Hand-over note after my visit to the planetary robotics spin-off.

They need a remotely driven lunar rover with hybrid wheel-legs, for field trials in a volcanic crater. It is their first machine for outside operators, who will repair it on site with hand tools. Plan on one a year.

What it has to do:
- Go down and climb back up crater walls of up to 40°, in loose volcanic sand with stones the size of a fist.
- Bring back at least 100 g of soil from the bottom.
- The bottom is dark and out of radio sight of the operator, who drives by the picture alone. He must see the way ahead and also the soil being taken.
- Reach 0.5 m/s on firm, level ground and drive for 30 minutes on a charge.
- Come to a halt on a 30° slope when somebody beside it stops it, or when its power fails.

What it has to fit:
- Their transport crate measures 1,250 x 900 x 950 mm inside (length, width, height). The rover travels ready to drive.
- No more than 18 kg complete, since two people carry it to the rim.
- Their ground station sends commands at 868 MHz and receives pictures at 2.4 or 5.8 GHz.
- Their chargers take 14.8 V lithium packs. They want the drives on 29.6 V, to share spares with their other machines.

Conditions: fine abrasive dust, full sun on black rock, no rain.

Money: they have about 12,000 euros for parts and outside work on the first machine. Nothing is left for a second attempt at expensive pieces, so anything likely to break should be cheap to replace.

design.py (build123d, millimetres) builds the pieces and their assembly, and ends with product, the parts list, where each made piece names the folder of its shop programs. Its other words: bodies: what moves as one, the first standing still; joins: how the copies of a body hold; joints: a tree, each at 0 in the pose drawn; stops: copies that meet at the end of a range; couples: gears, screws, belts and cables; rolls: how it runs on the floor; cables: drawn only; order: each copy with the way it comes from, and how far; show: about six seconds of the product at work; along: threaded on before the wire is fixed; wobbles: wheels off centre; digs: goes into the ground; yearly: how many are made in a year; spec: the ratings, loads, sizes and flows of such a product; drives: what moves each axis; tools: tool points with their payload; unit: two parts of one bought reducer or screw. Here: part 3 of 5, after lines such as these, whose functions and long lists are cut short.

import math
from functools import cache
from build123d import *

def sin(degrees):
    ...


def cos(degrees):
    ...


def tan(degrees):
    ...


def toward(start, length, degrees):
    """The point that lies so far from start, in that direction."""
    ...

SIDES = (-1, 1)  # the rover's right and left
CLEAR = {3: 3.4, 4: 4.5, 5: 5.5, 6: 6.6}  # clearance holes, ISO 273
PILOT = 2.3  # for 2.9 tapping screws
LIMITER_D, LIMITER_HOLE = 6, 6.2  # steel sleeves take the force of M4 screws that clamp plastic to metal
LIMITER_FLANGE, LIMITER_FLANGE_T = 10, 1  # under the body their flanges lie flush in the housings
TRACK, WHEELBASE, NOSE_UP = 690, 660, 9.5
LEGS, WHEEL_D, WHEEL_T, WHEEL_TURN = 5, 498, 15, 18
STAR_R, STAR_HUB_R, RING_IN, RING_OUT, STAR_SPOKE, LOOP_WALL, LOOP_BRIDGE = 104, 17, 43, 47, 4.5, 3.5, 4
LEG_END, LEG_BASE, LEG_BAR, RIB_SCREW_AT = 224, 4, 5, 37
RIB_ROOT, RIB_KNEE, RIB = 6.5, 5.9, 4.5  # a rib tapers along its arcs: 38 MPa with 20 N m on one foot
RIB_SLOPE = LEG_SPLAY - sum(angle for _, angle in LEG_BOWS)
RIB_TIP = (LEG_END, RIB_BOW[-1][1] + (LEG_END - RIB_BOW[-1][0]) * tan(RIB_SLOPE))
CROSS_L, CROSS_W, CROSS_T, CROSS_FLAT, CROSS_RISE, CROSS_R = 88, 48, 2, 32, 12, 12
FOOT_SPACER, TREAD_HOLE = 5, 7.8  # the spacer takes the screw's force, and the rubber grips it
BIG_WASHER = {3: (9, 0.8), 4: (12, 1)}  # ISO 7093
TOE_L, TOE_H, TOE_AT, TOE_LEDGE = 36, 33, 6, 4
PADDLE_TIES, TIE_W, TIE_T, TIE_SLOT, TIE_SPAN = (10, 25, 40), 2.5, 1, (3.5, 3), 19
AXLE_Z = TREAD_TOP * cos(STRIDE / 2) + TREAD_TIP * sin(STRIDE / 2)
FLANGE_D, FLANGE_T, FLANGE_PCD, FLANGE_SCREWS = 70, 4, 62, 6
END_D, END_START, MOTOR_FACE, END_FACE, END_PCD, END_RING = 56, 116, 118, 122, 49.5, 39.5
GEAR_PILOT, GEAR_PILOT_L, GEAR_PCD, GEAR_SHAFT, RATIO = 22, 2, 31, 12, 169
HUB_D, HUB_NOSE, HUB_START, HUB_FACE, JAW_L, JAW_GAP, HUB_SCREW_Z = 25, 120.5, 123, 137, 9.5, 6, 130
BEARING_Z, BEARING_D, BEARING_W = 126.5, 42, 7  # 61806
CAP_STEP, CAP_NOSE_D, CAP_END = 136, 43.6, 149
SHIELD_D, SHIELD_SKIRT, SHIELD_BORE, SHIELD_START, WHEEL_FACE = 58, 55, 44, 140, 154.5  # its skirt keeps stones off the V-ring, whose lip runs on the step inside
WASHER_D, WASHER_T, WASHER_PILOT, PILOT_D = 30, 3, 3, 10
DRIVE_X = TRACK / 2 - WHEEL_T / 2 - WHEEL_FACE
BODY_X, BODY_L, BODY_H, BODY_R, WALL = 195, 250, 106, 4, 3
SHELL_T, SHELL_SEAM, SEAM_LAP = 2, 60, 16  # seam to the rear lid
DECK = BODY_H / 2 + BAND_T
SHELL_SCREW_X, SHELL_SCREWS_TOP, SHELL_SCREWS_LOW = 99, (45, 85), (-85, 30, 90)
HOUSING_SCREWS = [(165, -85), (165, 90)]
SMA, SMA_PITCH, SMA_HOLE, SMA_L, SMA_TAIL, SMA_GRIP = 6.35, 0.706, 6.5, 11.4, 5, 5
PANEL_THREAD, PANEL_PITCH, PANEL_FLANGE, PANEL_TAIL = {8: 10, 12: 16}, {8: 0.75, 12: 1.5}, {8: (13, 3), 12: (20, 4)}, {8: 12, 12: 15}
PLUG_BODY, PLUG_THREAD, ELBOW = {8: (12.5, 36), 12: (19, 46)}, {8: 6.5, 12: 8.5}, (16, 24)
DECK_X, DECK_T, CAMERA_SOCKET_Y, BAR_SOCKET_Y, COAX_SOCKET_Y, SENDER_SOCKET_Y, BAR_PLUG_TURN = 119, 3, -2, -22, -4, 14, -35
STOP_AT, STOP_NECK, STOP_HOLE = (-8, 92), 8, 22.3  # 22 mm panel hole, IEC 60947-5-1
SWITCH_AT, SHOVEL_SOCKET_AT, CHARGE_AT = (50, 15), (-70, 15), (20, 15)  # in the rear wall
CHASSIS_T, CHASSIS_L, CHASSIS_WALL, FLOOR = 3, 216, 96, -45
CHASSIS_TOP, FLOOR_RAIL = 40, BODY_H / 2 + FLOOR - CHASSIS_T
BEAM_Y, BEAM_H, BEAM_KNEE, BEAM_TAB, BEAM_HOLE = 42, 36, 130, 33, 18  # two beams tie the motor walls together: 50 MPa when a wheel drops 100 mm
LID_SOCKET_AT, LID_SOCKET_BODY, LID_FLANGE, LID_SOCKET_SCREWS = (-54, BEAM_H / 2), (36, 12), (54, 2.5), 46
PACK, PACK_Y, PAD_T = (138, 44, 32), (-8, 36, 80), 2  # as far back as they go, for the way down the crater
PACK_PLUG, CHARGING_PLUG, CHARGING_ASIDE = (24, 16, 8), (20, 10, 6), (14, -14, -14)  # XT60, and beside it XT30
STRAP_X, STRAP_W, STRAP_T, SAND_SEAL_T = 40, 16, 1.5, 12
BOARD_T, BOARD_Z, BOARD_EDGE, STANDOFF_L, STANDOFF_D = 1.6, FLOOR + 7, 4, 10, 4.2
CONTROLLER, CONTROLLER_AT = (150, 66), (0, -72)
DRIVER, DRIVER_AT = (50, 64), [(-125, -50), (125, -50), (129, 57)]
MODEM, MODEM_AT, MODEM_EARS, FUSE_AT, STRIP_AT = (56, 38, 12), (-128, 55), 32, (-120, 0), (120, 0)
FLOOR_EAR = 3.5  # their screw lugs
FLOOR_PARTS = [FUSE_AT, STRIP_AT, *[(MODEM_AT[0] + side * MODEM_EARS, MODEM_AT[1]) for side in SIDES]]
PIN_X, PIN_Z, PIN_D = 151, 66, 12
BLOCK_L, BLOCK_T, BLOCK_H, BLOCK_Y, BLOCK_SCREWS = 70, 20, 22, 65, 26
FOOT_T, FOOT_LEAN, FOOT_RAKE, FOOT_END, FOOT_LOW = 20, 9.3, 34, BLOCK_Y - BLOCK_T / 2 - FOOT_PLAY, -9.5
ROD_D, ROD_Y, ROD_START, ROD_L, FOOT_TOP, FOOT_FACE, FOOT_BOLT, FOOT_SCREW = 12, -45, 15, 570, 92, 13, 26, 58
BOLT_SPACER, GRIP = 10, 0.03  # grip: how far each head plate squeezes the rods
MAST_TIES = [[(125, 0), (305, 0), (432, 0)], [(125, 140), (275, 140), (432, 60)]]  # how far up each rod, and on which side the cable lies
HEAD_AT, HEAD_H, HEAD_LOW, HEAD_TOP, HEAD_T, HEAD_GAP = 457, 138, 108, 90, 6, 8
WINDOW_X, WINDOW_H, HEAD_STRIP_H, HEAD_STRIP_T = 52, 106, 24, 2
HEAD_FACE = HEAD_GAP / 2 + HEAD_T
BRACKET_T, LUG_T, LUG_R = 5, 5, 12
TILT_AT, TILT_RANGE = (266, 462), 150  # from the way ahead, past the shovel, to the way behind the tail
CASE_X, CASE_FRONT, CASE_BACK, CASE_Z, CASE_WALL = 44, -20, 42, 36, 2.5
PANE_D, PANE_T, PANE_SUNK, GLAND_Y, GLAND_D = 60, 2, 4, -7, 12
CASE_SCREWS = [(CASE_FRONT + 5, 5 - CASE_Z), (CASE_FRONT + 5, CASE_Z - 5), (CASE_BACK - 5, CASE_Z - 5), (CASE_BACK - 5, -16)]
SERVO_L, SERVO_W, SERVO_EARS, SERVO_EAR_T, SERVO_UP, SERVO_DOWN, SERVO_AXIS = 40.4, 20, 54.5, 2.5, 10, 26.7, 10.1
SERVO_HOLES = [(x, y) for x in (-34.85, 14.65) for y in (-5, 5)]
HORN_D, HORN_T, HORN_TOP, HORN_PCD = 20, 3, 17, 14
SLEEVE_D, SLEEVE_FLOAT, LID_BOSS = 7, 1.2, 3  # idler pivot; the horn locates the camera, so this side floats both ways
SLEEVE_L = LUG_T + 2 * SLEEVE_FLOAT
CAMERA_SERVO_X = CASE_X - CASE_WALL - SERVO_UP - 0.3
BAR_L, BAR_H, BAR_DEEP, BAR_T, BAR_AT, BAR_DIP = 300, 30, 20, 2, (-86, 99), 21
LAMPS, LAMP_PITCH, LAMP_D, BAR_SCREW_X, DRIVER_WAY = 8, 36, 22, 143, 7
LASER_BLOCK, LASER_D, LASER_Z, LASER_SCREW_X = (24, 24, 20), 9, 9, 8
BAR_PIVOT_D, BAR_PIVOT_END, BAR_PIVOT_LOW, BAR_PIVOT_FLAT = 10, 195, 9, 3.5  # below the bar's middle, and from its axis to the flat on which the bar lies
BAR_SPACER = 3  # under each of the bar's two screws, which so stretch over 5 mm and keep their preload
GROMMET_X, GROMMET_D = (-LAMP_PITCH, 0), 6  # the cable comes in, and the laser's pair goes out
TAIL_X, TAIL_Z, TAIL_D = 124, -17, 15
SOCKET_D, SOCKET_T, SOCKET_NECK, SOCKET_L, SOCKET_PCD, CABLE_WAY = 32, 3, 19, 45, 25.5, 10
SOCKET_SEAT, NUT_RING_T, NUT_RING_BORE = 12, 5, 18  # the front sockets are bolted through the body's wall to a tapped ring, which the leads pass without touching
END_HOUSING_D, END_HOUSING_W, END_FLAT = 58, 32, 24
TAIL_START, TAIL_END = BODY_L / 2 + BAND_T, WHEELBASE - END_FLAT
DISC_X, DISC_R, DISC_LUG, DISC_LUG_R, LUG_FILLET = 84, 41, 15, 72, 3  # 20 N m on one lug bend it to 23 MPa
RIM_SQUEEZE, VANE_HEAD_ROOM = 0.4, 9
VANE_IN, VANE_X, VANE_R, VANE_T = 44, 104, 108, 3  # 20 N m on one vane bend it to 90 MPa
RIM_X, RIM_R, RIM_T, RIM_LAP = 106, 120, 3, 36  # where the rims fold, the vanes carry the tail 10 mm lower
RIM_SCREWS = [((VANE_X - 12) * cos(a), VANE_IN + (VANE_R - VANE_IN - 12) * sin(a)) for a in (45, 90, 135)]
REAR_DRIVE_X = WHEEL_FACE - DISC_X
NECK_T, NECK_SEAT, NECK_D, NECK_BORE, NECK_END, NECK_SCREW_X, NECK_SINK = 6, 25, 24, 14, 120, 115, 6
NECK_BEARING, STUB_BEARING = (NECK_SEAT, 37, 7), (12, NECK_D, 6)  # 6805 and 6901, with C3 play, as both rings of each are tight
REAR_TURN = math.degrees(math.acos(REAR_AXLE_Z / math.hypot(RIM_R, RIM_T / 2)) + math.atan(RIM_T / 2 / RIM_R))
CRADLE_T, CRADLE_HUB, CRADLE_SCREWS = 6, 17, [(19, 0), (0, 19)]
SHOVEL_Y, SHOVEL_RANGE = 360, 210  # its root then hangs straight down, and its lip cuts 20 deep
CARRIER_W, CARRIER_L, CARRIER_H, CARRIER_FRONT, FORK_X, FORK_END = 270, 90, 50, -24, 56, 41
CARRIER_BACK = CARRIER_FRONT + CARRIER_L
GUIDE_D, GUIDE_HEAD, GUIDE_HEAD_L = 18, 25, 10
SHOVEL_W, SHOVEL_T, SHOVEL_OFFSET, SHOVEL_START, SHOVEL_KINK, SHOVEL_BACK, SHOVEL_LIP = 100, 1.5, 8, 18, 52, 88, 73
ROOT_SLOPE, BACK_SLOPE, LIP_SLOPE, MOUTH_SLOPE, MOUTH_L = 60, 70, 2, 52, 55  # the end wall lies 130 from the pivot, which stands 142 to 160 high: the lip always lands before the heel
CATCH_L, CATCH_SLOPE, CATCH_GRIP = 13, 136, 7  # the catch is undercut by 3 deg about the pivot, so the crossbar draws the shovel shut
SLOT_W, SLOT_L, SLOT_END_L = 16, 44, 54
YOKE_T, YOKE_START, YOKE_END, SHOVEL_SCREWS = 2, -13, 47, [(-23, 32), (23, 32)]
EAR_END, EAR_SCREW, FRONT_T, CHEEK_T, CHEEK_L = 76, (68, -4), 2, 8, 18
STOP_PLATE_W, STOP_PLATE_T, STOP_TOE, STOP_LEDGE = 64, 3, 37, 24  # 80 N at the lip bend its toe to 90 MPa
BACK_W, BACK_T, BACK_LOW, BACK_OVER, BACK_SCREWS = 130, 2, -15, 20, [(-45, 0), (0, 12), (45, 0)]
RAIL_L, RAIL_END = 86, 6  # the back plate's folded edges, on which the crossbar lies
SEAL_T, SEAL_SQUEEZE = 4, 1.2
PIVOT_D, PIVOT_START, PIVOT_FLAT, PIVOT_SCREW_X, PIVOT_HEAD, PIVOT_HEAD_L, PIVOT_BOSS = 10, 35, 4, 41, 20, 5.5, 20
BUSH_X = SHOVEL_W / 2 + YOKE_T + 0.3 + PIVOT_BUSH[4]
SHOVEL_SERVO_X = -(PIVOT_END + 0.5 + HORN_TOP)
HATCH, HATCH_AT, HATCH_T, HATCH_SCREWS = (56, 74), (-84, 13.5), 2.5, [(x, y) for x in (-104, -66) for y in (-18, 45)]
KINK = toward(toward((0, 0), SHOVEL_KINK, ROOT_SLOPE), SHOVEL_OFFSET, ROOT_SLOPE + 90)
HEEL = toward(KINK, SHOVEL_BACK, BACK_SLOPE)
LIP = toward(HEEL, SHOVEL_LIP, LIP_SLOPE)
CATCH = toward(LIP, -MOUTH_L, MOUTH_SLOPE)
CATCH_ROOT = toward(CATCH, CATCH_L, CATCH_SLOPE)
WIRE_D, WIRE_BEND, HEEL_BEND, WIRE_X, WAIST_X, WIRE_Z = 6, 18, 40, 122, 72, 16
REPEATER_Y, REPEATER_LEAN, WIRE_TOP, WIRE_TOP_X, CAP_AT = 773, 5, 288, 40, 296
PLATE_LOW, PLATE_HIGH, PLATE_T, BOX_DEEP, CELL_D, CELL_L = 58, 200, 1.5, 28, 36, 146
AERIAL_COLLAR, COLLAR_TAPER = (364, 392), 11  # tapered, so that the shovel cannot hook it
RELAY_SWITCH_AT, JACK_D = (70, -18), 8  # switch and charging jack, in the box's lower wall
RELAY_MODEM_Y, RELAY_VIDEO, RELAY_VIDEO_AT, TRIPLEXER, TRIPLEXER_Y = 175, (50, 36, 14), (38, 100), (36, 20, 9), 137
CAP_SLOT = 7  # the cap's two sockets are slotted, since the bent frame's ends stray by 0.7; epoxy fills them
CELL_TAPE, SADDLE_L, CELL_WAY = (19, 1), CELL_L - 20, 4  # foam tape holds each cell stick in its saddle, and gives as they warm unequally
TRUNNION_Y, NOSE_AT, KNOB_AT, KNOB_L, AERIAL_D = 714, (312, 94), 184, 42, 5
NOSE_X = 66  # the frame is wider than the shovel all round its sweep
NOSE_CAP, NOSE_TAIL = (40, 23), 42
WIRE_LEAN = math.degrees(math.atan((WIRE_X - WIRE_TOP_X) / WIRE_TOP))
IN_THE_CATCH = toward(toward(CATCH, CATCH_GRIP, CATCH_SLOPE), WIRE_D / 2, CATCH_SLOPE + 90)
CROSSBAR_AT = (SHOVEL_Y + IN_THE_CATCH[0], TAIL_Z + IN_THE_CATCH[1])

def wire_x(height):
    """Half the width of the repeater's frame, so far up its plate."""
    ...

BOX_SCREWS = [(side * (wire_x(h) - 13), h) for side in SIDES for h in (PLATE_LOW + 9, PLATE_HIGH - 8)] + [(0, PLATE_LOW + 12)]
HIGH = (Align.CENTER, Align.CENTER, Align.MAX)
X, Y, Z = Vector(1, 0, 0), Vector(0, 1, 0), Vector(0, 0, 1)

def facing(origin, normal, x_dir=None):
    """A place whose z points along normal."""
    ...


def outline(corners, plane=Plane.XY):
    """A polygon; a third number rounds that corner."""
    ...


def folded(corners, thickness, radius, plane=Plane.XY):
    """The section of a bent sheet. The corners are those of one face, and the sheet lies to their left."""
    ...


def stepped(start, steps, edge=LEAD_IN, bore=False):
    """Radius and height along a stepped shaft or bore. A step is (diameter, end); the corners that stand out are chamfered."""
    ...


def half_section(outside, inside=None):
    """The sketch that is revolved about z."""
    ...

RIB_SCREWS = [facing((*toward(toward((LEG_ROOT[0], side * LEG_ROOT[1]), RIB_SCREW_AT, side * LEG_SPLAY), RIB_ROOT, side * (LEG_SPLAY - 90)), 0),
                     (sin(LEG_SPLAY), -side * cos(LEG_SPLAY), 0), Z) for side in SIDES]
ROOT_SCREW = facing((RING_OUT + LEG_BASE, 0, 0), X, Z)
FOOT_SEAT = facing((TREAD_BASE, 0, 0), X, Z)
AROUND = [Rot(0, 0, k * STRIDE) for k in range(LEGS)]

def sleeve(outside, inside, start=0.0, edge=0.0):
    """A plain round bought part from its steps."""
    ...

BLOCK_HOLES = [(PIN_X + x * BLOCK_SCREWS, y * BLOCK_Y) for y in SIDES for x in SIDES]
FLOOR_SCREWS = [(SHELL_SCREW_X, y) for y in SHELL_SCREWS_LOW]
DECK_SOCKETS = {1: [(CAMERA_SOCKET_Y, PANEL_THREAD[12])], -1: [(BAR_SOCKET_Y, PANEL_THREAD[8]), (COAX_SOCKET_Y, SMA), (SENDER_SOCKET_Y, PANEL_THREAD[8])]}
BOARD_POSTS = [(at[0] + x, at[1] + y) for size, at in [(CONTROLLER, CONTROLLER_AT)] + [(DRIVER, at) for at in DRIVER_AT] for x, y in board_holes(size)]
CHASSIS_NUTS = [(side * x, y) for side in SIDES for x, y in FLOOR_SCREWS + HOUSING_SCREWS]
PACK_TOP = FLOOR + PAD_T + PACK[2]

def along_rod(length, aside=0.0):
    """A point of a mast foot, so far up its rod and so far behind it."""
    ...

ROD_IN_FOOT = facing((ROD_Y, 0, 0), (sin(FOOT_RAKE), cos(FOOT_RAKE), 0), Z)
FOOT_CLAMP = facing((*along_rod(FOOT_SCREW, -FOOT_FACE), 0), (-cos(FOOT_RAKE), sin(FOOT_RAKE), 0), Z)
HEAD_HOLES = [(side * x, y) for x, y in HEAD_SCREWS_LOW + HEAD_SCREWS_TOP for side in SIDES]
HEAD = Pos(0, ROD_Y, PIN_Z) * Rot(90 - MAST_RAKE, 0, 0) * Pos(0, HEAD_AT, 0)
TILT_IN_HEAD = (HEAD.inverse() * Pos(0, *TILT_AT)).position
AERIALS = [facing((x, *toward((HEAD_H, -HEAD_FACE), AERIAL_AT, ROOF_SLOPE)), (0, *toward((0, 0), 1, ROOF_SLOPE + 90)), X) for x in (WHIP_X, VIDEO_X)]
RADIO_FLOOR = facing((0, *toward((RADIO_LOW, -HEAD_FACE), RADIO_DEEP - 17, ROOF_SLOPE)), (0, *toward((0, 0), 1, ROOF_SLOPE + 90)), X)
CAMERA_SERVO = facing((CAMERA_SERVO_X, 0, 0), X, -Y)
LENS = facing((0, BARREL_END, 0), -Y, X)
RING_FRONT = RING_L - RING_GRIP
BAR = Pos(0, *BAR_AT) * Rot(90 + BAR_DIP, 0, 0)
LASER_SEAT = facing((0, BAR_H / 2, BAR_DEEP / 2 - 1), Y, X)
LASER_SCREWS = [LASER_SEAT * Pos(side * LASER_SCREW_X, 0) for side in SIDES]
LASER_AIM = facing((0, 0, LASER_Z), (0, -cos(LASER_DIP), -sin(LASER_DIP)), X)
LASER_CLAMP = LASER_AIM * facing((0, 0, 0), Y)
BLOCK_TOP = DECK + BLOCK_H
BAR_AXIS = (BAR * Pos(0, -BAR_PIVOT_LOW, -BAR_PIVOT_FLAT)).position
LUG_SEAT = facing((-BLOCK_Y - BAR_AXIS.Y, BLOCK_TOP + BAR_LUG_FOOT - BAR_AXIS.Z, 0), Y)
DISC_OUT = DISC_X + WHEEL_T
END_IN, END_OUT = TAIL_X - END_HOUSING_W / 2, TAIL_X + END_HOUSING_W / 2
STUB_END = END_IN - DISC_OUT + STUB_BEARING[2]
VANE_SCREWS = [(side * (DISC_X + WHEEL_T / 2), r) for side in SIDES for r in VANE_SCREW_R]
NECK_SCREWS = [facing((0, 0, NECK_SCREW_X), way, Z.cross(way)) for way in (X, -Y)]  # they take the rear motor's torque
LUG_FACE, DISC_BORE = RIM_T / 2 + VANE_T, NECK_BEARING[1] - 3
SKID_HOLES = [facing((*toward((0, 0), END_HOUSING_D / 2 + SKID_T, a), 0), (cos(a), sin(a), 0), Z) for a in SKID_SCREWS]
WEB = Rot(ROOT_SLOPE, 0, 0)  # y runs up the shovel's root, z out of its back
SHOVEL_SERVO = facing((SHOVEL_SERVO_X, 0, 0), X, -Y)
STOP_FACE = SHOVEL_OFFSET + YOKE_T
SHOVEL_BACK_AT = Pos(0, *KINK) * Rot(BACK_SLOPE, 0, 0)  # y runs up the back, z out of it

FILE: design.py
SHOVEL_LIP_AT = Pos(0, *HEEL) * Rot(LIP_SLOPE, 0, 0)
SIDE_FROM, SIDE_DEEP = 4, 26
EAR_SCREWS = [facing((side * (SHOVEL_W / 2 + YOKE_T), *EAR_SCREW), side * X) for side in SIDES]


def on_back(length, depth):
    """A point of the scoop, so far up its back and so deep inside."""
    return toward(toward(KINK, length, BACK_SLOPE), depth, BACK_SLOPE - 90)


@cache
def make_shovel():
    t, half = SHOVEL_T, SHOVEL_W / 2
    fold = 2 * t
    start = toward(toward((0, 0), SHOVEL_START, ROOT_SLOPE), SHOVEL_OFFSET, ROOT_SLOPE + 90)
    side_to = SHOVEL_BACK - 5
    side_outline = [on_back(SIDE_FROM, fold), on_back(side_to, fold), on_back(side_to, fold + 4), toward(toward(HEEL, 12, LIP_SLOPE), 0.5, LIP_SLOPE - 90),
                    toward(LIP, -0.6, MOUTH_SLOPE), (*CATCH, 1), (*CATCH_ROOT, 2), on_back(SIDE_FROM, SIDE_DEEP)]
    with BuildPart() as shovel:
        extrude(folded([toward(LIP, -t / tan(MOUTH_SLOPE - LIP_SLOPE), LIP_SLOPE), HEEL, KINK, start], t, t, Plane.YZ), amount=half - fold, both=True)
        extrude(folded([(half, -fold - 1), (half, 0), (-half, 0), (-half, -fold - 1)], t, t, Plane(SHOVEL_BACK_AT * Pos(0, SIDE_FROM) * Rot(90, 0, 0))),
                amount=SIDE_FROM - side_to)
        for side in SIDES:
            extrude(outline(side_outline, Plane.YZ.offset(side * half)), amount=-side * t)
        with Locations(SHOVEL_LIP_AT * Pos(0, 8, 0)):  # the end wall reaches out to the sides
            Box(2 * (half - t - 0.2), SHOVEL_LIP - 8 - t / tan(MOUTH_SLOPE - LIP_SLOPE), t, align=(Align.CENTER, Align.MIN, Align.MAX))
        for place, middle, length in ((SHOVEL_BACK_AT, SHOVEL_BACK, SLOT_L), (SHOVEL_LIP_AT, 0, SLOT_END_L)):  # slot for the repeater's aerial
            with BuildSketch(Plane(place * Pos(0, middle, 1))):
                SlotOverall(2 * length, SLOT_W, rotation=90)
            extrude(amount=-1 - 2 * t, mode=Mode.SUBTRACT)
        with Locations(*[WEB * Pos(x, y, SHOVEL_OFFSET) for x, y in SHOVEL_SCREWS]):
            Hole(CLEAR[4] / 2, t)
        with Locations(WEB * EAR_SCREWS[0]):
            Hole(CLEAR[3] / 2)
    return shovel.part


@cache
def make_shovel_front():
    """Closes the scoop below its mouth, so that 120 cm3 of soil stay in when it is shut."""
    inside, half = SHOVEL_T + 0.1, SHOVEL_W / 2 - SHOVEL_T - 0.1
    low, root, tip = on_back(SIDE_FROM, SIDE_DEEP), *[toward(toward(CATCH, along, CATCH_SLOPE), 0.3, CATCH_SLOPE - 90) for along in (CATCH_L, 0.3)]
    cheek = [on_back(SIDE_FROM + 1, inside), on_back(SIDE_FROM + 1, SIDE_DEEP - 2), on_back(SIDE_FROM + CHEEK_L, SIDE_DEEP + 2), on_back(SIDE_FROM + CHEEK_L, inside)]
    with BuildPart() as front:
        extrude(folded([on_back(SIDE_FROM, inside), low, root, tip], FRONT_T, 2, Plane.YZ), amount=half, both=True)
        for side in SIDES:
            extrude(outline(cheek, Plane.YZ.offset(side * half)), amount=CHEEK_T, dir=-side * X)
        extrude(outline([(half, -inside, SHOVEL_T), (-half, -inside, SHOVEL_T), (-half, -SHOVEL_W), (half, -SHOVEL_W)], Plane(SHOVEL_BACK_AT * Rot(90, 0, 0))),
                amount=SHOVEL_BACK, both=True, mode=Mode.INTERSECT)
        with Locations(*[WEB * screw for screw in EAR_SCREWS]):
            Hole(PILOT / 2, YOKE_T + SHOVEL_T + CHEEK_T - 1)
    return front.part


@cache
def make_slot_liner():
    """Closes the slot from inside the shovel."""
    def wedge(inset, beyond):
        corner = toward(HEEL, inset / cos((BACK_SLOPE - LIP_SLOPE) / 2), (BACK_SLOPE + LIP_SLOPE) / 2 - 90)
        return [(*corner, 2), toward(corner, -SLOT_L - beyond, BACK_SLOPE), toward(corner, SLOT_END_L + beyond, LIP_SLOPE)]

    with BuildPart() as liner:
        extrude(outline(wedge(SHOVEL_T, 6), Plane.YZ), amount=SLOT_W / 2 + 4, both=True)
        extrude(outline(wedge(0, 3), Plane.YZ), amount=SLOT_W / 2, both=True, mode=Mode.SUBTRACT)
    return liner.part

@cache
def make_yoke():
    """y runs up the shovel's root, z out of its back."""
    x, deep = SHOVEL_W / 2 + YOKE_T, -22
    with BuildPart() as yoke:
        extrude(folded([(x, deep), (x, STOP_FACE), (-x, STOP_FACE), (-x, deep)], YOKE_T, YOKE_T, Plane.XZ.offset(-YOKE_START)), amount=YOKE_START - EAR_END)
        extrude(outline([(YOKE_START, STOP_FACE + 1), (YOKE_START, -12, 9), (YOKE_END - 12, deep + 0.5, 5), (EAR_END, -11, 5), (EAR_END, 3, 5),
                         (YOKE_END, 3, 1.5), (YOKE_END, STOP_FACE + 1)], Plane.YZ),
                amount=x + 1, both=True, mode=Mode.INTERSECT)
        with Locations(facing((0, 0, 0), X, Y)):
            Hole(PIVOT_D / 2)
        with Locations(*SHOVEL_SCREWS, *[(side * PIVOT_SCREW_X, 0) for side in SIDES]):
            Hole(CLEAR[4] / 2)
        with Locations(EAR_SCREWS[0]):
            Hole(CLEAR[3] / 2)
    return yoke.part


@cache
def make_stop_plate():
    with BuildPart() as plate:
        extrude(folded([(YOKE_START, STOP_TOE - STOP_FACE), (YOKE_START, 0), (YOKE_END, 0)], STOP_PLATE_T, STOP_PLATE_T, Plane.YZ), amount=STOP_PLATE_W / 2, both=True)
        fillet([e for e in plate.edges() if abs(e.length - STOP_PLATE_T) < 0.01], 3)
        with Locations(*SHOVEL_SCREWS):
            Hole(CLEAR[4] / 2)
    return plate.part


SEAL_AT = Pos(0, *LIP) * Rot(MOUTH_SLOPE, 0, 0)  # y runs up the shovel's mouth, z into the shovel
RAIL_TOP = (SEAL_AT.inverse() * Pos(0, *IN_THE_CATCH)).position.Z - WIRE_D / 2


@cache
def make_back_plate():
    face, half = SEAL_SQUEEZE - SEAL_T, BACK_W / 2
    top = toward(toward(LIP, BACK_OVER, MOUTH_SLOPE), face, MOUTH_SLOPE + 90)
    knee = (CARRIER_BACK, top[1] - (top[0] - CARRIER_BACK) * tan(MOUTH_SLOPE))
    rails = [(-half, RAIL_TOP), (-half, face - BACK_T), (half, face - BACK_T), (half, RAIL_TOP)]
    with BuildPart() as plate:
        extrude(folded([top, knee, (CARRIER_BACK, BACK_LOW)], BACK_T, 3, Plane.YZ), amount=half - 2 * BACK_T, both=True)
        fillet([e for e in plate.edges() if abs(e.length - BACK_T) < 0.01], 3)
        extrude(folded(rails, BACK_T, BACK_T, Plane(SEAL_AT * Pos(0, BACK_OVER - RAIL_END) * Rot(90, 0, 0))), amount=RAIL_L)
        with Locations(*[facing((x, CARRIER_BACK, z), Y) for x, z in BACK_SCREWS]):
            Hole(CLEAR[4] / 2)
    return plate.part


@cache
def make_seal():
    """At its free thickness: the shut shovel's rim sinks in by 30 %."""
    with BuildPart() as seal:
        with BuildSketch():
            with Locations((0, BACK_OVER - 1)):
                RectangleRounded(SHOVEL_W + 16, BACK_OVER + MOUTH_L + 16, 3, align=(Align.CENTER, Align.MAX))
        extrude(amount=-SEAL_T)
    return seal.part


# ---------------------------------------------------------------- Repeater
UPRIGHT = Pos(0, REPEATER_Y, WIRE_Z) * Rot(90 - REPEATER_LEAN, 0, 0)  # y runs up its plate, z forward
PLATE_FACE = -WIRE_D / 2
WAIST_Z = CROSSBAR_AT[1] - WIRE_D
WIRE_HALF = [Vector(NOSE_X, *NOSE_AT), Vector(WAIST_X, 400, WAIST_Z), Vector(WAIST_X, CROSSBAR_AT[0] + 22, WAIST_Z), Vector(WIRE_X, 520, WIRE_Z), Vector(WIRE_X, REPEATER_Y, WIRE_Z),
             (UPRIGHT * Pos(WIRE_TOP_X, WIRE_TOP)).position, (UPRIGHT * Pos(WIRE_TOP_X, CAP_AT + 12)).position]
WIRE_BENDS = [WIRE_BEND, HEEL_BEND, *[WIRE_BEND] * 8, HEEL_BEND, WIRE_BEND]
WIRE_PATH = [Vector(-p.X, p.Y, p.Z) for p in reversed(WIRE_HALF)] + WIRE_HALF
AERIAL_FROM = (UPRIGHT * Pos(0, KNOB_AT, PLATE_FACE)).position
AERIAL_TO = Vector(0, NOSE_AT[0], NOSE_AT[1] + 8)
AERIAL = facing(AERIAL_FROM, AERIAL_TO - AERIAL_FROM, X)
AERIAL_L = (AERIAL_TO - AERIAL_FROM).length
RELAY_SWITCH = facing((RELAY_SWITCH_AT[0], PLATE_LOW, RELAY_SWITCH_AT[1]), -Y, X)
RELAY_JACK = facing((-RELAY_SWITCH_AT[0], PLATE_LOW, RELAY_SWITCH_AT[1]), -Y, X)
CELLS = [facing((side * (wire_x((PLATE_LOW + PLATE_HIGH) / 2) + 22), (PLATE_LOW + PLATE_HIGH) / 2 + 5, -20), (-side * sin(WIRE_LEAN), cos(WIRE_LEAN), 0), Z) for side in SIDES]


@cache
def make_wire_frame():
    with BuildPart() as frame:
        with BuildLine() as path:
            FilletPolyline(*WIRE_PATH, radius=WIRE_BENDS)
        with BuildSketch(Plane(origin=WIRE_PATH[0], z_dir=WIRE_PATH[1] - WIRE_PATH[0])):
            Circle(WIRE_D / 2)
        sweep(path=path.wire())
    return frame.part


CROSSBAR_L, TRUNNION_SHOULDER = 2 * WAIST_X + 14, END_OUT - WIRE_X - WIRE_D / 2 - 0.3
TRUNNION_OUTSIDE = stepped(0, [(WIRE_D + 3, TRUNNION_SHOULDER), (WIRE_D, TRUNNION_SHOULDER + CRADLE_T + 5)])


@cache
def make_crossbar():
    with BuildPart() as bar:
        Cylinder(WIRE_D / 2, CROSSBAR_L)
    return bar.part


@cache
def make_trunnion():
    with BuildPart() as pin:
        revolve(half_section(TRUNNION_OUTSIDE), Axis.Z)
    return pin.part


def plate_outline(z, inset=0.0):
    low, high = PLATE_LOW + inset, PLATE_HIGH - inset
    corners = [(wire_x(low) - inset + 1, low, 2), (wire_x(high) - inset + 1, high, 2)]
    return outline([*corners, *[(-x, y, r) for x, y, r in reversed(corners)]], Plane.XY.offset(z))


@cache
def make_repeater_plate():
    with BuildPart() as plate:
        extrude(plate_outline(PLATE_FACE), amount=-PLATE_T)
        with Locations(*BOX_SCREWS):
            Hole(CLEAR[3] / 2)
        with Locations((0, KNOB_AT)):
            Hole(6 / 2)
    return plate.part


@cache
def make_repeater_box():
    rim = PLATE_FACE - PLATE_T
    with BuildPart() as box:
        extrude(plate_outline(rim), amount=-BOX_DEEP)
        with Locations(*[cell * Pos(0, -side * 17, 0) for cell, side in zip(CELLS, SIDES)]):  # saddles for the cells
            Box(CELL_TAPE[0] + 1, 12, SADDLE_L)
        extrude(plate_outline(rim, CASE_WALL), amount=CASE_WALL - BOX_DEEP, mode=Mode.SUBTRACT)
        with Locations(*[(x, y, rim) for x, y in BOX_SCREWS]):
            Cylinder(4, BOX_DEEP - 1, align=HIGH)
            Hole(PILOT / 2, 10)
        with Locations(*CELLS):
            Cylinder(CELL_D / 2 + CELL_TAPE[1], CELL_L + 10, mode=Mode.SUBTRACT)
        with Locations(*[cell * facing((0, 0, 0), (0, side, 0)) for cell, side in zip(CELLS, SIDES)]):
            Hole(CELL_WAY / 2, 28)
        with Locations(RELAY_SWITCH):
            Hole(6.3 / 2, CASE_WALL)
        with Locations(RELAY_JACK):
            Hole((JACK_D + 0.3) / 2, CASE_WALL)
    return box.part


@cache
def make_jack():
    return sleeve([(6.5, -8), (JACK_D, 0), (10, 2)], [(0, -7), (5.6, 2)], -13)


@cache
def make_cell_stick():
    return sleeve([(CELL_D, CELL_L / 2)], None, -CELL_L / 2, 2)


@cache
def make_cell_tape():
    """As it lies round a cell stick, on its side toward y; it is punched for the leads."""
    width, thick = CELL_TAPE
    with BuildPart() as tape:
        with BuildSketch():
            Circle(CELL_D / 2 + thick)
            Circle(CELL_D / 2, mode=Mode.SUBTRACT)
            Rectangle(width, CELL_D, align=(Align.CENTER, Align.MIN), mode=Mode.INTERSECT)
        extrude(amount=SADDLE_L / 2, both=True)
        with Locations(facing((0, 0, 0), Y)):
            Hole(CELL_WAY / 2)
    return tape.part


@cache
def make_repeater_cap():
    with BuildPart() as cap:
        with BuildSketch(Plane.XY):
            with BuildLine():
                ThreePointArc((-WIRE_TOP_X - 7, CAP_AT), (0, CAP_AT + 34), (WIRE_TOP_X + 7, CAP_AT))
                Line((-WIRE_TOP_X - 7, CAP_AT), (WIRE_TOP_X + 7, CAP_AT))
            make_face()
        extrude(amount=6, both=True)
        with BuildSketch(Plane.XZ.offset(-CAP_AT)), GridLocations(2 * WIRE_TOP_X, 0, 2, 1):
            SlotOverall(CAP_SLOT, WIRE_D + 0.2)
        extrude(amount=-12, mode=Mode.SUBTRACT)
    return cap.part


@cache
def make_aerial_knob():
    with BuildPart() as knob:
        with BuildSketch(Plane.XZ):
            with BuildLine():
                Polyline((11, 0), (11, -5), (0, -5), (0, KNOB_L), (5, KNOB_L), (5, KNOB_L - 10))
                ThreePointArc((5, KNOB_L - 10), (12.5, 14), (11, 0))
            make_face()
        revolve(axis=Axis.Z)
        split(bisect_by=Plane(AERIAL.inverse() * UPRIGHT * Pos(0, 0, PLATE_FACE)))
        with Locations((0, 0, KNOB_L)):
            Hole((AERIAL_D + 0.2) / 2, KNOB_L - 8)
            Hole(3 / 2)
    return knob.part


@cache
def make_aerial_rod():
    return sleeve([(AERIAL_D, AERIAL_L)], [(AERIAL_D - 2, AERIAL_L)], 8)


@cache
def make_aerial_collar():
    (start, end), bore = AERIAL_COLLAR, (AERIAL_D + 0.2) / 2
    with BuildPart() as collar:
        revolve(half_section([(bore + 0.7, start), (5.5, start + COLLAR_TAPER), (5.5, end - COLLAR_TAPER), (bore + 0.7, end)], [(bore, start), (bore, end)]), Axis.Z)
    return collar.part


@cache
def make_nose_cap():
    """Ties the aerial's tip to the frame's nose: z along the aerial, from its tip. Its tail is a ramp that leads the opening shovel under the wire."""
    wire = (AERIAL * Pos(0, 0, AERIAL_L)).inverse() * Pos(0, *NOSE_AT)
    _, y, z = wire.position
    with BuildPart() as cap:
        revolve(outline([(0, -NOSE_TAIL), (AERIAL_D / 2 + 0.9, -NOSE_TAIL), (NOSE_CAP[1] / 2, -5), (NOSE_CAP[1] / 2, 12, NOSE_CAP[1] / 2 - 1), (0, 12)], Plane.XZ), Axis.Z)
        scale(by=(NOSE_CAP[0] / NOSE_CAP[1], 1, 1), about=(0, 0, 0))
        with BuildSketch(Plane.YZ):
            with Locations((y - 10, z)):
                SlotCenterToCenter(20, WIRE_D + 0.2)
        extrude(amount=NOSE_CAP[0], both=True, mode=Mode.SUBTRACT)
        Cylinder((AERIAL_D + 0.2) / 2, NOSE_TAIL, align=HIGH, mode=Mode.SUBTRACT)
    return cap.part


# ---------------------------------------------------------------- Screws, nuts and inserts; a screw's head bears on z = 0
HEADS = {"ISO4762": {3: (5.5, 3), 4: (7, 4), 5: (8.5, 5), 6: (10, 6)}, "ISO7380": {3: (5.7, 1.65), 4: (7.6, 2.2), 6: (10.5, 3.3)}, "TAPPING": {2.9: (5.5, 2.4)}}
NUTS = {3: (5.5, 2.4), 4: (7, 3.2), 5: (8, 4.7), 6: (10, 3), SMA: (8, 2), 8: (13, 4), 10: (12, 2.5), 12: (15, 5), 16: (19, 3)}


@cache
def make_screw(kind, d, length):
    tip = [(0, -length), (0.39 * d, -length), (d / 2, 0.12 * d - length)] if kind != "TAPPING" else [(0, -length), (0.3, -length), (d / 2, 0.8 * d - length)]
    if kind == "ISO4026":
        top, head = 0, [(d / 2, 0)]
    elif kind == "ISO10642":
        top, head = 0, [(d / 2, -0.62 * d), (1.12 * d, 0)]
    else:
        across, top = HEADS[kind][d]
        crown = [(across / 2, 0.9 * top), (0.45 * across, top)] if kind == "ISO4762" else [(across / 2, 0.4 * top, 0.45 * top), (0.25 * across, top)]
        head = [(d / 2, 0), (across / 2, 0), *crown]
    with BuildPart() as screw:
        revolve(outline([*tip, *head, (0, top)], Plane.XZ), Axis.Z)
        with BuildSketch(Plane.XY.offset(top)):
            RegularPolygon({"ISO4762": 0.4, "ISO4026": 0.25}.get(kind, 0.31) * d, 6, major_radius=False)
        extrude(amount=-0.4 * d, mode=Mode.SUBTRACT)
    return screw.part


@cache
def make_nut(d):
    with BuildPart() as nut:
        with BuildSketch():
            RegularPolygon(NUTS[d][0] / 2, 6, major_radius=False)
            Circle(d / 2, mode=Mode.SUBTRACT)
        extrude(amount=NUTS[d][1])
    return nut.part


@cache
def make_lock_nut(d):
    with BuildPart() as nut:
        add(make_nut(d))
        add(sleeve([(0.9 * NUTS[d][0], d + 1)], [(d, d + 1)], NUTS[d][1]))
    return nut.part


@cache
def make_big_washer(d):
    across, thick = BIG_WASHER[d]
    return sleeve([(across, thick)], [(d + d / 15, thick)])


@cache
def make_insert(d, length):
    return sleeve([(d + 1, 0)], [(d, 0)], -length)


@cache
def make_spacer(d, length):
    return sleeve([(2 * d, length)], [(d + 0.3, length)], 0, 0.3)


@cache
def make_limiter(length):
    return sleeve([(LIMITER_D, length)], [(CLEAR[4], length)], 0, 0.2)


@cache
def make_flanged_limiter(length):
    return sleeve([(LIMITER_D, length - LIMITER_FLANGE_T), (LIMITER_FLANGE, length)], [(CLEAR[4], length)])


@cache
def make_standoff():
    return sleeve([(STANDOFF_D, STANDOFF_L)], [(3, STANDOFF_L)])


@cache
def make_clinch_nut(d):
    shank, body, height = {3: (4.2, 6.3, 1.5), 4: (5.4, 7.9, 2)}[d]
    return sleeve([(shank, 0), (body, height)], [(d, height)], -0.9)


# ---------------------------------------------------------------- Where every copy stands; right before left, then the rear
BODY = Pos(0, 0, AXLE_Z) * Rot(-NOSE_UP, 0, 0)
FLIP = Rot(180, 0, 0)
FIRST_LEG, FIRST_VANE = Vector(0, -cos(WHEEL_TURN), sin(WHEEL_TURN)), Vector(0, -sin(REAR_TURN), -cos(REAR_TURN))
WHEELS = [facing((side * TRACK / 2, 0, AXLE_Z), -X, FIRST_LEG) for side in SIDES]
LEG_AT = [wheel * turn for wheel in WHEELS for turn in AROUND]
RIB_FACE = {side: facing((LEG_END, side * RIB_TIP[1], 0), (-sin(RIB_SLOPE), side * cos(RIB_SLOPE), 0), (-cos(RIB_SLOPE), -side * sin(RIB_SLOPE), 0)) for side in SIDES}
REAR_AXLE = {side: BODY * facing((0, WHEELBASE, TAIL_Z), side * X, Y) for side in SIDES}
REAR = facing(REAR_AXLE[1].position, X, FIRST_VANE)
DRIVES = [*[BODY * facing((side * DRIVE_X, 0, 0), side * X, Y) for side in SIDES], REAR_AXLE[-1] * Pos(0, 0, -REAR_DRIVE_X)]
SHAFTS = [facing(drive.position, way * X, turn) for drive, way, turn in zip(DRIVES, (-1, 1, -1), (FIRST_LEG, FIRST_LEG, FIRST_VANE))]
VANES = [REAR * turn * facing((0, -LUG_FACE, 0), Y, Z) for turn in AROUND]
SOCKETS = [BODY * facing((side * TAIL_X, y, TAIL_Z), way * Y, X) for y, way in ((TAIL_START, 1), (TAIL_END, -1)) for side in SIDES]
CRADLES = [BODY * facing((side * (END_OUT + CRADLE_T / 2), WHEELBASE, TAIL_Z), X, Y) for side in SIDES]
SKIDS = [BODY * facing((side * TAIL_X, WHEELBASE, TAIL_Z), X, Y) for side in SIDES]
SAMPLER = BODY * Pos(0, SHOVEL_Y, TAIL_Z)
GUIDES = [SAMPLER * facing((side * TAIL_X, 0, 0), Y, Z) for side in SIDES]
FEET = [BODY * Pos(side * PIN_X, 0, PIN_Z) * Rot(0, -side * FOOT_LEAN, 0) * facing((0, 0, 0), X, Y) for side in SIDES]
BLOCKS = [BODY * facing((side * PIN_X, y * BLOCK_Y, PIN_Z), -Y, X) for side in SIDES for y in SIDES]
MAST_HEAD = BODY * HEAD
CAMERA = BODY * Pos(0, *TILT_AT)
SERVOS = [SAMPLER * SHOVEL_SERVO, CAMERA * CAMERA_SERVO]
HORNS = [SAMPLER * facing((SHOVEL_SERVO_X, 0, 0), X, Z), MAST_HEAD * facing((CAMERA_SERVO_X, TILT_IN_HEAD.Y, TILT_IN_HEAD.Z), X, Y)]
PIVOTS = [SAMPLER * WEB * facing((0, 0, 0), side * X, Z) for side in SIDES]
BAR_LUGS = [BODY * facing((side * (PIN_X + BLOCK_SCREWS), BAR_AXIS.Y, BAR_AXIS.Z), X, Y) for side in SIDES]
IDLER = CAMERA * facing((-CASE_X - LID_BOSS - SLEEVE_L, 0, 0), -X)
LID_TOP, LID_BACK = BODY_H / 2 + SHELL_T, BODY_L / 2 + SHELL_T
STOP = BODY * Pos(*STOP_AT, LID_TOP)
LID_SOCKET = facing((LID_SOCKET_AT[0], BEAM_Y, LID_SOCKET_AT[1]), Y, -X)
SWITCH = BODY * facing((SWITCH_AT[0], LID_BACK, SWITCH_AT[1]), Y, X)
BAR_SOCKET, DECK_COAX, SENDER_SOCKET = (BODY * Pos(-DECK_X, y, DECK) for y, _ in DECK_SOCKETS[-1])
CAMERA_SOCKET = BODY * Pos(DECK_X, CAMERA_SOCKET_Y, DECK)
SHOVEL_SOCKET, CHARGE_SOCKET = (BODY * facing((x, LID_BACK, z), Y, X) for x, z in (SHOVEL_SOCKET_AT, CHARGE_AT))
ROOF_COAX = [MAST_HEAD * place for place in AERIALS]
HEXAGON = Rot(0, 0, 30)
CAMERA_GLAND = CAMERA * Pos(0, GLAND_Y, CASE_Z)
REPEATER = BODY * UPRIGHT
REPEATER_FLOOR = PLATE_FACE - PLATE_T - BOX_DEEP + CASE_WALL


def ring_of(places, diameter, count, z, start=0):
    return [place * Rot(0, 0, start + 360 * k / count) * Pos(diameter / 2, 0, z) for place in places for k in range(count)]


def up(places, z):
    return [place * Pos(0, 0, z) for place in places]


def under(places, depth):
    """For the nut of a screw that passes through so much."""
    return [place * Pos(0, 0, -depth) * FLIP for place in places]


PLACES = {
    "Star": WHEELS, "Leg": LEG_AT, "Tread": LEG_AT,
    "Cross plate": [leg * facing((LEG_END, 0, 0), X, Z) for leg in LEG_AT],
    "Paddle": [leg * RIB_FACE[-1] for leg in LEG_AT],
    "Toe": [leg * RIB_FACE[1] * Rot(90, 0, 0) for leg in LEG_AT],
    "Paddle tie": [leg * RIB_FACE[-1] * Pos(x, 0) for leg in LEG_AT for x in PADDLE_TIES],
    "Toe tie": [leg * RIB_FACE[1] * Pos(TOE_AT + 4, 0) for leg in LEG_AT],
    "Root screw": [leg * ROOT_SCREW for leg in LEG_AT],
    "Rib screw": [leg * place for leg in LEG_AT for place in RIB_SCREWS],
    "Foot spacer": [leg * FOOT_SEAT for leg in LEG_AT],
    "Hub washer": up(SHAFTS[:2], WHEEL_FACE + WHEEL_T),
    "Hub screw": up(SHAFTS[:2], WHEEL_FACE + WHEEL_T + WASHER_T),
    **dict.fromkeys(["Drive tube", "Heat foil", "Motor", "Encoder", "Gearhead", "Bearing cap", "V-ring"], DRIVES), "Flanged bush": up(DRIVES, CAP_END),
    **dict.fromkeys(["Motor rotor", "Gearhead shaft", "Motor hub", "Spider", "Wheel shaft", "Circlip", "Sand shield"], SHAFTS),
    "Sand seal": DRIVES[:2], "Drive bearing outer": up(DRIVES, BEARING_Z), "Drive bearing inner": up(SHAFTS, BEARING_Z),
    "Gearhead screw": ring_of(DRIVES, GEAR_PCD, 4, END_FACE - 0.04, 45),
    "Hub set screw": [shaft * facing((0, GEAR_SHAFT / 2 + 6, HUB_SCREW_Z), Y) for shaft in SHAFTS],
    "Cap screw": ring_of(DRIVES, END_PCD, FLANGE_SCREWS, CAP_STEP),
    "Flange screw": ring_of(DRIVES[:2], FLANGE_PCD, FLANGE_SCREWS, FLANGE_T), "Rear flange screw": ring_of(DRIVES[2:], FLANGE_PCD, FLANGE_SCREWS, FLANGE_T),
    "Seam strip": [BODY * Pos(0, SHELL_SEAM, z) for z in (-BODY_H / 2, BODY_H / 2 - SHELL_T)],
    **dict.fromkeys(["Chassis", "Left housing", "Right housing", "Centre shell", "Rear lid", "Wire frame"], [BODY]),
    "Cross beam": [BODY * Rot(0, 0, 180), BODY],
    "Chassis nut": [BODY * Pos(x, y, FLOOR) for x, y in CHASSIS_NUTS],
    "Terminal nut": [BODY * Pos(*at, FLOOR - CHASSIS_T) * FLIP for at in FLOOR_PARTS],
    "Terminal screw": [BODY * Pos(*at, FLOOR + FLOOR_EAR) for at in FLOOR_PARTS],
    "Fuse holder": [BODY * Pos(*FUSE_AT, FLOOR)], "Terminal strip": [BODY * Pos(*STRIP_AT, FLOOR)], "Modem": [BODY * Pos(*MODEM_AT, FLOOR)],
    "Standoff": [BODY * Pos(x, y, FLOOR - CHASSIS_T) for x, y in BOARD_POSTS],
    "Board screw": [BODY * Pos(x, y, BOARD_Z + BOARD_T) for x, y in BOARD_POSTS],
    "Controller board": [BODY * Pos(*CONTROLLER_AT, BOARD_Z)],
    "Driver board": [BODY * Pos(*at, BOARD_Z) for at in DRIVER_AT],
    "Pack pad": [BODY * Pos(0, PACK_Y[1], FLOOR)],
    "Battery": [BODY * Pos(0, y, FLOOR + PAD_T) for y in PACK_Y], "Pack plug": [BODY * Pos(0, y, PACK_TOP) for y in PACK_Y],
    "Charging plug": [BODY * Pos(0, y + aside, PACK_TOP) for y, aside in zip(PACK_Y, CHARGING_ASIDE)],
    "Lid socket": [BODY * LID_SOCKET], "Lid plug": [BODY * LID_SOCKET], "Lid socket screw": ring_of([BODY * LID_SOCKET], LID_SOCKET_SCREWS, 2, LID_FLANGE[1]),
    "Strap": [BODY * Pos(side * STRAP_X, 0) for side in SIDES],
    "Housing screw": [BODY * Pos(side * x, y, -BODY_H / 2) * FLIP for side in SIDES for x, y in HOUSING_SCREWS],
    "Floor screw": [BODY * Pos(side * x, y, -LID_TOP) * FLIP for side in SIDES for x, y in FLOOR_SCREWS],
    "Shell screw": [BODY * Pos(side * SHELL_SCREW_X, y, LID_TOP) for side in SIDES for y in SHELL_SCREWS_TOP],
    **dict.fromkeys(["Stop button", "Stop collar", "Stop head"], [STOP]), "Stop nut": [STOP],
    "Switch": [SWITCH, REPEATER * RELAY_SWITCH * Pos(0, 0, SHELL_T - CASE_WALL)], "Switch nut": [SWITCH, REPEATER * RELAY_SWITCH],
    "Bar socket": [BAR_SOCKET], "Bar plug": up([BAR_SOCKET * Rot(0, 0, BAR_PLUG_TURN)], PANEL_FLANGE[8][1]),
    "Small socket": [SENDER_SOCKET, SHOVEL_SOCKET], "Small plug": up([SENDER_SOCKET, SHOVEL_SOCKET], PANEL_FLANGE[8][1]),
    "Small socket nut": [*under([BAR_SOCKET * HEXAGON, SENDER_SOCKET * HEXAGON], DECK_T), *under([SHOVEL_SOCKET], SHELL_T)],
    "Camera socket": [CAMERA_SOCKET], "Camera plug": up([CAMERA_SOCKET], PANEL_FLANGE[12][1]),
    "Charge socket": [CHARGE_SOCKET], "Charge cap": up([CHARGE_SOCKET], PANEL_FLANGE[12][1]),
    "Large socket nut": [*under([CAMERA_SOCKET * HEXAGON], DECK_T), *under([CHARGE_SOCKET], SHELL_T)],
    "Coax socket": [*up([DECK_COAX], -DECK_T), *up(ROOF_COAX, -CASE_WALL)], "Coax nut": [DECK_COAX, *ROOF_COAX], "Coax plug": up([DECK_COAX], SMA_L - DECK_T - SMA_GRIP),
    "Camera gland": [CAMERA_GLAND], "Gland nut": under([CAMERA_GLAND], CASE_WALL),
    "Mast block": BLOCKS, "Mast foot": FEET,
    "Block insert": [BODY * Pos(side * x, y, DECK) for side in SIDES for x, y in BLOCK_HOLES],
    "Block screw": [BODY * Pos(side * x, y, BLOCK_TOP) for side in SIDES for x, y in BLOCK_HOLES if x < PIN_X or y > 0],
    "Pin insert": [block * facing((0, BLOCK_TOP - PIN_Z, 0), Y) for block in BLOCKS],
    "Pin screw": [block * facing((0, PIN_D / 2 + 6, 0), Y) for block in BLOCKS],
    "Mast pin": [BODY * facing((side * PIN_X, 0, PIN_Z), -Y) for side in SIDES],
    "Mast rod": [foot * ROD_IN_FOOT for foot in FEET],
    "Rod screw": [foot * FOOT_CLAMP * Pos(0, 0, 8 - FOOT_FACE + ROD_D / 2) for foot in FEET],
    "Bolt spacer": [foot * facing((*along_rod(FOOT_BOLT), side * FOOT_T / 2), side * Z) for foot, side in zip(FEET, SIDES)],
    "Mast tie": [foot * ROD_IN_FOOT * Pos(0, 0, length) * Rot(0, 0, turn) for foot, ties in zip(FEET, MAST_TIES) for length, turn in ties],
    "Head plate": [MAST_HEAD * Rot(0, 180, 0), MAST_HEAD], "Head strip": up([MAST_HEAD], HEAD_FACE),
    "Head spacer": [MAST_HEAD * Pos(x, y, -HEAD_GAP / 2) for x, y in HEAD_HOLES[:2] + HEAD_HOLES[4:6]],
    "Clamp spacer": [MAST_HEAD * Pos(x, y, -HEAD_GAP / 2) for x, y in HEAD_HOLES[2:4] + HEAD_HOLES[6:]],
    "Low head screw": [MAST_HEAD * Pos(x, y, HEAD_FACE) for x, y in HEAD_HOLES[:4]],
    "Top head screw": [MAST_HEAD * Pos(x, y, HEAD_FACE + HEAD_STRIP_T) for x, y in HEAD_HOLES[4:]],
    **dict.fromkeys(["Horn bracket", "Idler bracket", "Radio case"], [MAST_HEAD]),
    "Whip antenna": ROOF_COAX[:1], "Whip tip": ROOF_COAX[:1], "Video antenna": ROOF_COAX[1:],
    "Video sender": up([MAST_HEAD * RADIO_FLOOR], CASE_WALL),
    "Camera case": [CAMERA], "Camera lid": [CAMERA],
    **dict.fromkeys(["Camera ring", "Camera module", "Infrared ring"], [CAMERA * LENS]),
    "Camera pane": up([CAMERA * LENS], RING_FRONT - PANE_SUNK),
    "Lid screw": [CAMERA * facing((-CASE_X, y, z), -X) for y, z in CASE_SCREWS],
    "Servo": SERVOS, "Servo output": HORNS, "Servo horn": HORNS,
    "Servo screw": [*[SERVOS[0] * Pos(x, y, SERVO_EAR_T) for x, y in SERVO_HOLES], *[SERVOS[1] * Pos(x, y) * FLIP for x, y in SERVO_HOLES]],
    "Dog screw": ring_of(HORNS[:1], HORN_PCD, 2, HORN_TOP), "Horn screw": ring_of(HORNS[1:], HORN_PCD, 2, HORN_TOP + LUG_T),
    "Pivot sleeve": [IDLER], "Pivot screw": up([IDLER], 1.5), "Pivot insert": up([IDLER], -SLEEVE_L),
    "Light bar": [BODY * BAR], "Bar pivot": [BODY * BAR * facing((0, -BAR_PIVOT_LOW, -BAR_PIVOT_FLAT), side * X, Z) for side in SIDES],
    "Bar lug": BAR_LUGS, "Lug screw": [lug * LUG_SEAT for lug in BAR_LUGS], "Dip screw": [lug * facing((0, BAR_PIVOT_D / 2 - 0.025 + 8, 0), Y) for lug in BAR_LUGS],

    "Lamp": [BODY * BAR * Pos((k - (LAMPS - 1) / 2) * LAMP_PITCH, 0, BAR_T) for k in range(LAMPS)],
    "Bar spacer": [BODY * BAR * Pos(side * BAR_SCREW_X, -BAR_PIVOT_LOW, BAR_T) for side in SIDES],
    "Laser block": [BODY * BAR * LASER_SEAT], "Laser": [BODY * BAR * LASER_SEAT * LASER_AIM],
    "Laser block screw": under([BODY * BAR * place for place in LASER_SCREWS], BAR_T), "Laser screw": up([BODY * BAR * LASER_SEAT * LASER_CLAMP], LASER_D / 2 + 8),
    "Grommet": [BODY * BAR * Pos(x, 0) for x in GROMMET_X],
    "Rod socket": SOCKETS, "Tail rod": SOCKETS[:2], "Nut ring": up(SOCKETS[:2], -SOCKET_SEAT),
    "Socket bolt": ring_of(SOCKETS[:2], SOCKET_PCD, 4, SOCKET_T, 45), "Socket screw": ring_of(SOCKETS[2:], SOCKET_PCD, 4, SOCKET_T, 45),
    "Motor housing": [REAR_AXLE[1]], "Bearing housing": [REAR_AXLE[-1]], "Rear neck": [REAR_AXLE[1]],
    "Neck screw": up([REAR_AXLE[1] * screw for screw in NECK_SCREWS], END_HOUSING_D / 2 - NECK_SINK),
    **dict.fromkeys(["Neck bearing outer", "Neck bearing inner"], up([REAR_AXLE[1]], DISC_OUT - NECK_BEARING[2])),
    **dict.fromkeys(["Stub bearing outer", "Stub bearing inner"], up([REAR_AXLE[-1]], END_IN)),
    "Rear stub": up(SHAFTS[2:], WHEEL_FACE + WHEEL_T), "Stub screw": up(SHAFTS[2:], WHEEL_FACE + WHEEL_T + STUB_END),
    "Drive disc": up([REAR], -DISC_X - WHEEL_T / 2), "Bearing disc": up([REAR], DISC_X + WHEEL_T / 2),
    "Drum": [REAR], "Vane": VANES, "Vane rim": up(VANES, VANE_T),
    "Vane screw": [vane * Pos(x, y, VANE_T) for vane in VANES for x, y in VANE_SCREWS],
    "Rim screw": [vane * Pos(x, y) * FLIP for vane in VANES for x, y in RIM_SCREWS],
    "Skid": SKIDS, "Skid screw": up([skid * hole for skid in SKIDS for hole in SKID_HOLES], -0.04),
    "Cradle": CRADLES,
    "Cradle screw": [cradle * facing((x, y, side * CRADLE_T / 2), side * Z) for cradle, side in zip(CRADLES, SIDES) for x, y in CRADLE_SCREWS],
    **dict.fromkeys(["Carrier", "Servo hatch", "Shovel", "Shovel front", "Slot liner", "Back plate"], [SAMPLER]),
    "Guide": GUIDES, "Guide screw": [guide * facing((TAIL_D / 2 + 5, 0, CARRIER_BACK + GUIDE_HEAD_L / 2), X) for guide in GUIDES],
    "Hatch screw": [SAMPLER * Pos(x, y, CARRIER_H / 2 + HATCH_T) for x, y in HATCH_SCREWS],
    "Yoke": [SAMPLER * WEB], "Stop plate": up([SAMPLER * WEB], STOP_FACE), "Seal": up([SAMPLER * SEAL_AT], SEAL_SQUEEZE),
    "Ear screw": [SAMPLER * WEB * screw for screw in EAR_SCREWS],
    "Pivot pin": PIVOTS, "Pivot bush": [SAMPLER * facing((side * BUSH_X, 0, 0), -side * X, Z) for side in SIDES],
    "Yoke spacer": [SAMPLER * WEB * Pos(side * PIVOT_SCREW_X, 0, PIVOT_FLAT) for side in SIDES],
    "Yoke screw": [SAMPLER * WEB * Pos(side * PIVOT_SCREW_X, 0, STOP_FACE) for side in SIDES],
    "Shovel screw": [SAMPLER * WEB * Pos(x, y, STOP_FACE + STOP_PLATE_T) for x, y in SHOVEL_SCREWS],
    "Back plate screw": [SAMPLER * facing((x, CARRIER_BACK + BACK_T, z), Y) for x, z in BACK_SCREWS],
    "Crossbar": [BODY * facing((0, *CROSSBAR_AT), X)],
    "Trunnion": [BODY * facing((side * (WIRE_X + WIRE_D / 2), TRUNNION_Y, WIRE_Z), side * X) for side in SIDES],
    **dict.fromkeys(["Repeater plate", "Repeater box", "Repeater cap"], [REPEATER]),
    "Box screw": [REPEATER * Pos(x, y, PLATE_FACE) for x, y in BOX_SCREWS],
    "Cell stick": [REPEATER * cell for cell in CELLS], "Cell tape": [REPEATER * cell * Rot(0, 0, turn) for cell, turn in zip(CELLS, (0, 180))],
    "Relay modem": [REPEATER * Pos(0, RELAY_MODEM_Y, REPEATER_FLOOR)], "Triplexer": [REPEATER * Pos(0, TRIPLEXER_Y, REPEATER_FLOOR)],
    "Relay video module": [REPEATER * Pos(side * RELAY_VIDEO_AT[0], RELAY_VIDEO_AT[1], REPEATER_FLOOR) for side in SIDES],
    "Charging jack": [REPEATER * RELAY_JACK], "Jack nut": under([REPEATER * RELAY_JACK], CASE_WALL),
    **dict.fromkeys(["Aerial knob", "Aerial rod", "Aerial collar"], [BODY * AERIAL]), "Nose cap": up([BODY * AERIAL], AERIAL_L),
}
PLACES |= {
    "Root nut": under(PLACES["Root screw"], LEG_BASE + RING_OUT - RING_IN),
    "Rib nut": under(PLACES["Rib screw"], RIB_ROOT + LOOP_WALL),
    "Foot washer": up(PLACES["Foot spacer"], FOOT_SPACER), "Foot screw": up(PLACES["Foot spacer"], FOOT_SPACER + BIG_WASHER[4][1]),
    "Foot nut": under(PLACES["Foot spacer"], CROSS_T + LEG_BAR),
    "Flange nut": under(PLACES["Flange screw"], FLANGE_T + 2 * CHASSIS_T),
    "Shell insert": up(PLACES["Shell screw"], -SHELL_T), "Bar screw": up(PLACES["Bar spacer"], BAR_SPACER),
    "Housing sleeve": up(PLACES["Housing screw"], -FLOOR_RAIL), "Cradle sleeve": up(PLACES["Cradle screw"], -CRADLE_T),
    "Horn centre screw": up(HORNS, HORN_TOP),
    "Foot bolt": up(PLACES["Bolt spacer"], BOLT_SPACER), "Foot bolt nut": under(PLACES["Bolt spacer"], FOOT_T),
    "Head nut": under(PLACES["Low head screw"], 2 * HEAD_FACE + BRACKET_T) + under(PLACES["Top head screw"][2:], 2 * HEAD_FACE + HEAD_STRIP_T),
    "Radio insert": up(PLACES["Top head screw"][:2], -2 * HEAD_FACE - HEAD_STRIP_T),
    "Lid socket nut": under(PLACES["Lid socket screw"], LID_FLANGE[1] + CHASSIS_T),
    "Vane washer": under(PLACES["Vane screw"], VANE_T + DISC_LUG), "Vane nut": under(PLACES["Vane screw"], VANE_T + DISC_LUG + BIG_WASHER[4][1]),
    "Rim washer": under(PLACES["Rim screw"], VANE_T + RIM_T - RIM_SQUEEZE), "Rim nut": under(PLACES["Rim screw"], VANE_T + RIM_T - RIM_SQUEEZE + BIG_WASHER[3][1]),
    "Shovel nut": under(PLACES["Shovel screw"], STOP_PLATE_T + YOKE_T + SHOVEL_T),
    "Back plate insert": up(PLACES["Back plate screw"], -BACK_T),
}


# ---------------------------------------------------------------- Materials and bought parts
def made(folder, material, finish, **more):
    return {"folder": folder, "material": material, "finish": finish, **more}


def bought(name, material, finish, grams, **more):
    return {"bought": name, "material": material, "finish": finish, "grams": grams, **more}


def thread(male, d, pitch, start, end):
    return {"male": male, "d": d, "pitch": pitch, "from": list(start), "to": list(end)}


def panel_socket(size, pins, rating, grams):
    thick = PANEL_FLANGE[size][1]
    return bought(f"circular connector M{size} A, {pins} pins, panel, front mount, IP67, {rating}", "brass", "nickel", grams,
                  threads=[thread(True, PANEL_THREAD[size], PANEL_PITCH[size], (0, 0, -PANEL_TAIL[size]), (0, 0, 0)), thread(False, size, 1, (0, 0, thick), (0, 0, thick - PLUG_THREAD[size] - 1.5))])


def panel_nut(size, grams):
    d, pitch = PANEL_THREAD[size], PANEL_PITCH[size]
    return bought(f"panel nut M{d} x {pitch}", "brass", "nickel", grams, threads=[thread(False, d, pitch, (0, 0, 0), (0, 0, NUTS[d][1]))])


def round_plug(name, size, grams):
    return bought(name, "tpu", BLACK, grams, threads=[thread(True, size, 1, (0, 0, -PLUG_THREAD[size]), (0, 0, 0))])


def sma_thread(male, start, end):
    return [thread(male, SMA, SMA_PITCH, (0, 0, start), (0, 0, end))]


POM, BAR_AL, SHEET_AL, NYLON = "acetal (POM)", "aluminium 6061-T6", "aluminium 5052-H32", "PA12"
BLACK, BRIGHT, ANODISED, RUBBER = "#1c1d1c plastic", "aluminium", "#1c1d1c anodised aluminium", "#3a3d3b rubber"
GEARMOTOR = "DC motor 24 V 80 W with 38 mm planetary gearbox 169:1 for 20 N m, 12 mm keyed shaft, and encoder"
SERVO = "hobby servo standard 65 g, digital, 270 deg, 6 V, 3.2 N m"
STOP_BUTTON = "emergency stop button 22 mm, twist release, 2 NC 10 A"
WHIP = "sleeve dipole whip antenna 868 MHz with SMA plug"
DRIVE_BEARING = "thin section ball bearing 61806-2RS, 30 x 42 x 7"
SEALED_6805 = "thin section ball bearing 61805-2RS C3, 25 x 37 x 7"  # the rear wheel's two bearings lie bare to the sand
SEALED_6901 = "thin section ball bearing 61901-2RS C3, 12 x 24 x 6"
PIECES = {
    "Star": made("star", POM, BLACK),
    "Leg": made("leg", POM, "#2b2c2c plastic"),
    "Cross plate": made("cross_plate", "PC", "#6c706c plastic"),
    "Tread": made("tread", "rubber NR", RUBBER),
    "Toe": made("toe", "rubber NR", RUBBER),
    "Paddle": made("paddle", "PC", "clear"),
    "Paddle tie": bought("cable tie 2.5 x 100, nylon, 80 N", "pa66", BLACK, 0.3, flexible=True),
    "Toe tie": bought("cable tie 2.5 x 100, nylon, 80 N", "pa66", BLACK, 0.3, flexible=True),
    "Foot spacer": bought("aluminium round spacer M4 x 5, plain, outside 8", "aluminium", BRIGHT, 0.5),
    "Foot washer": bought("large or penny washer ISO7093 M4, 12 x 1, zinc steel", "steel", "zinc steel", 0.8),
    "Hub washer": made("hub_washer", BAR_AL, ANODISED),
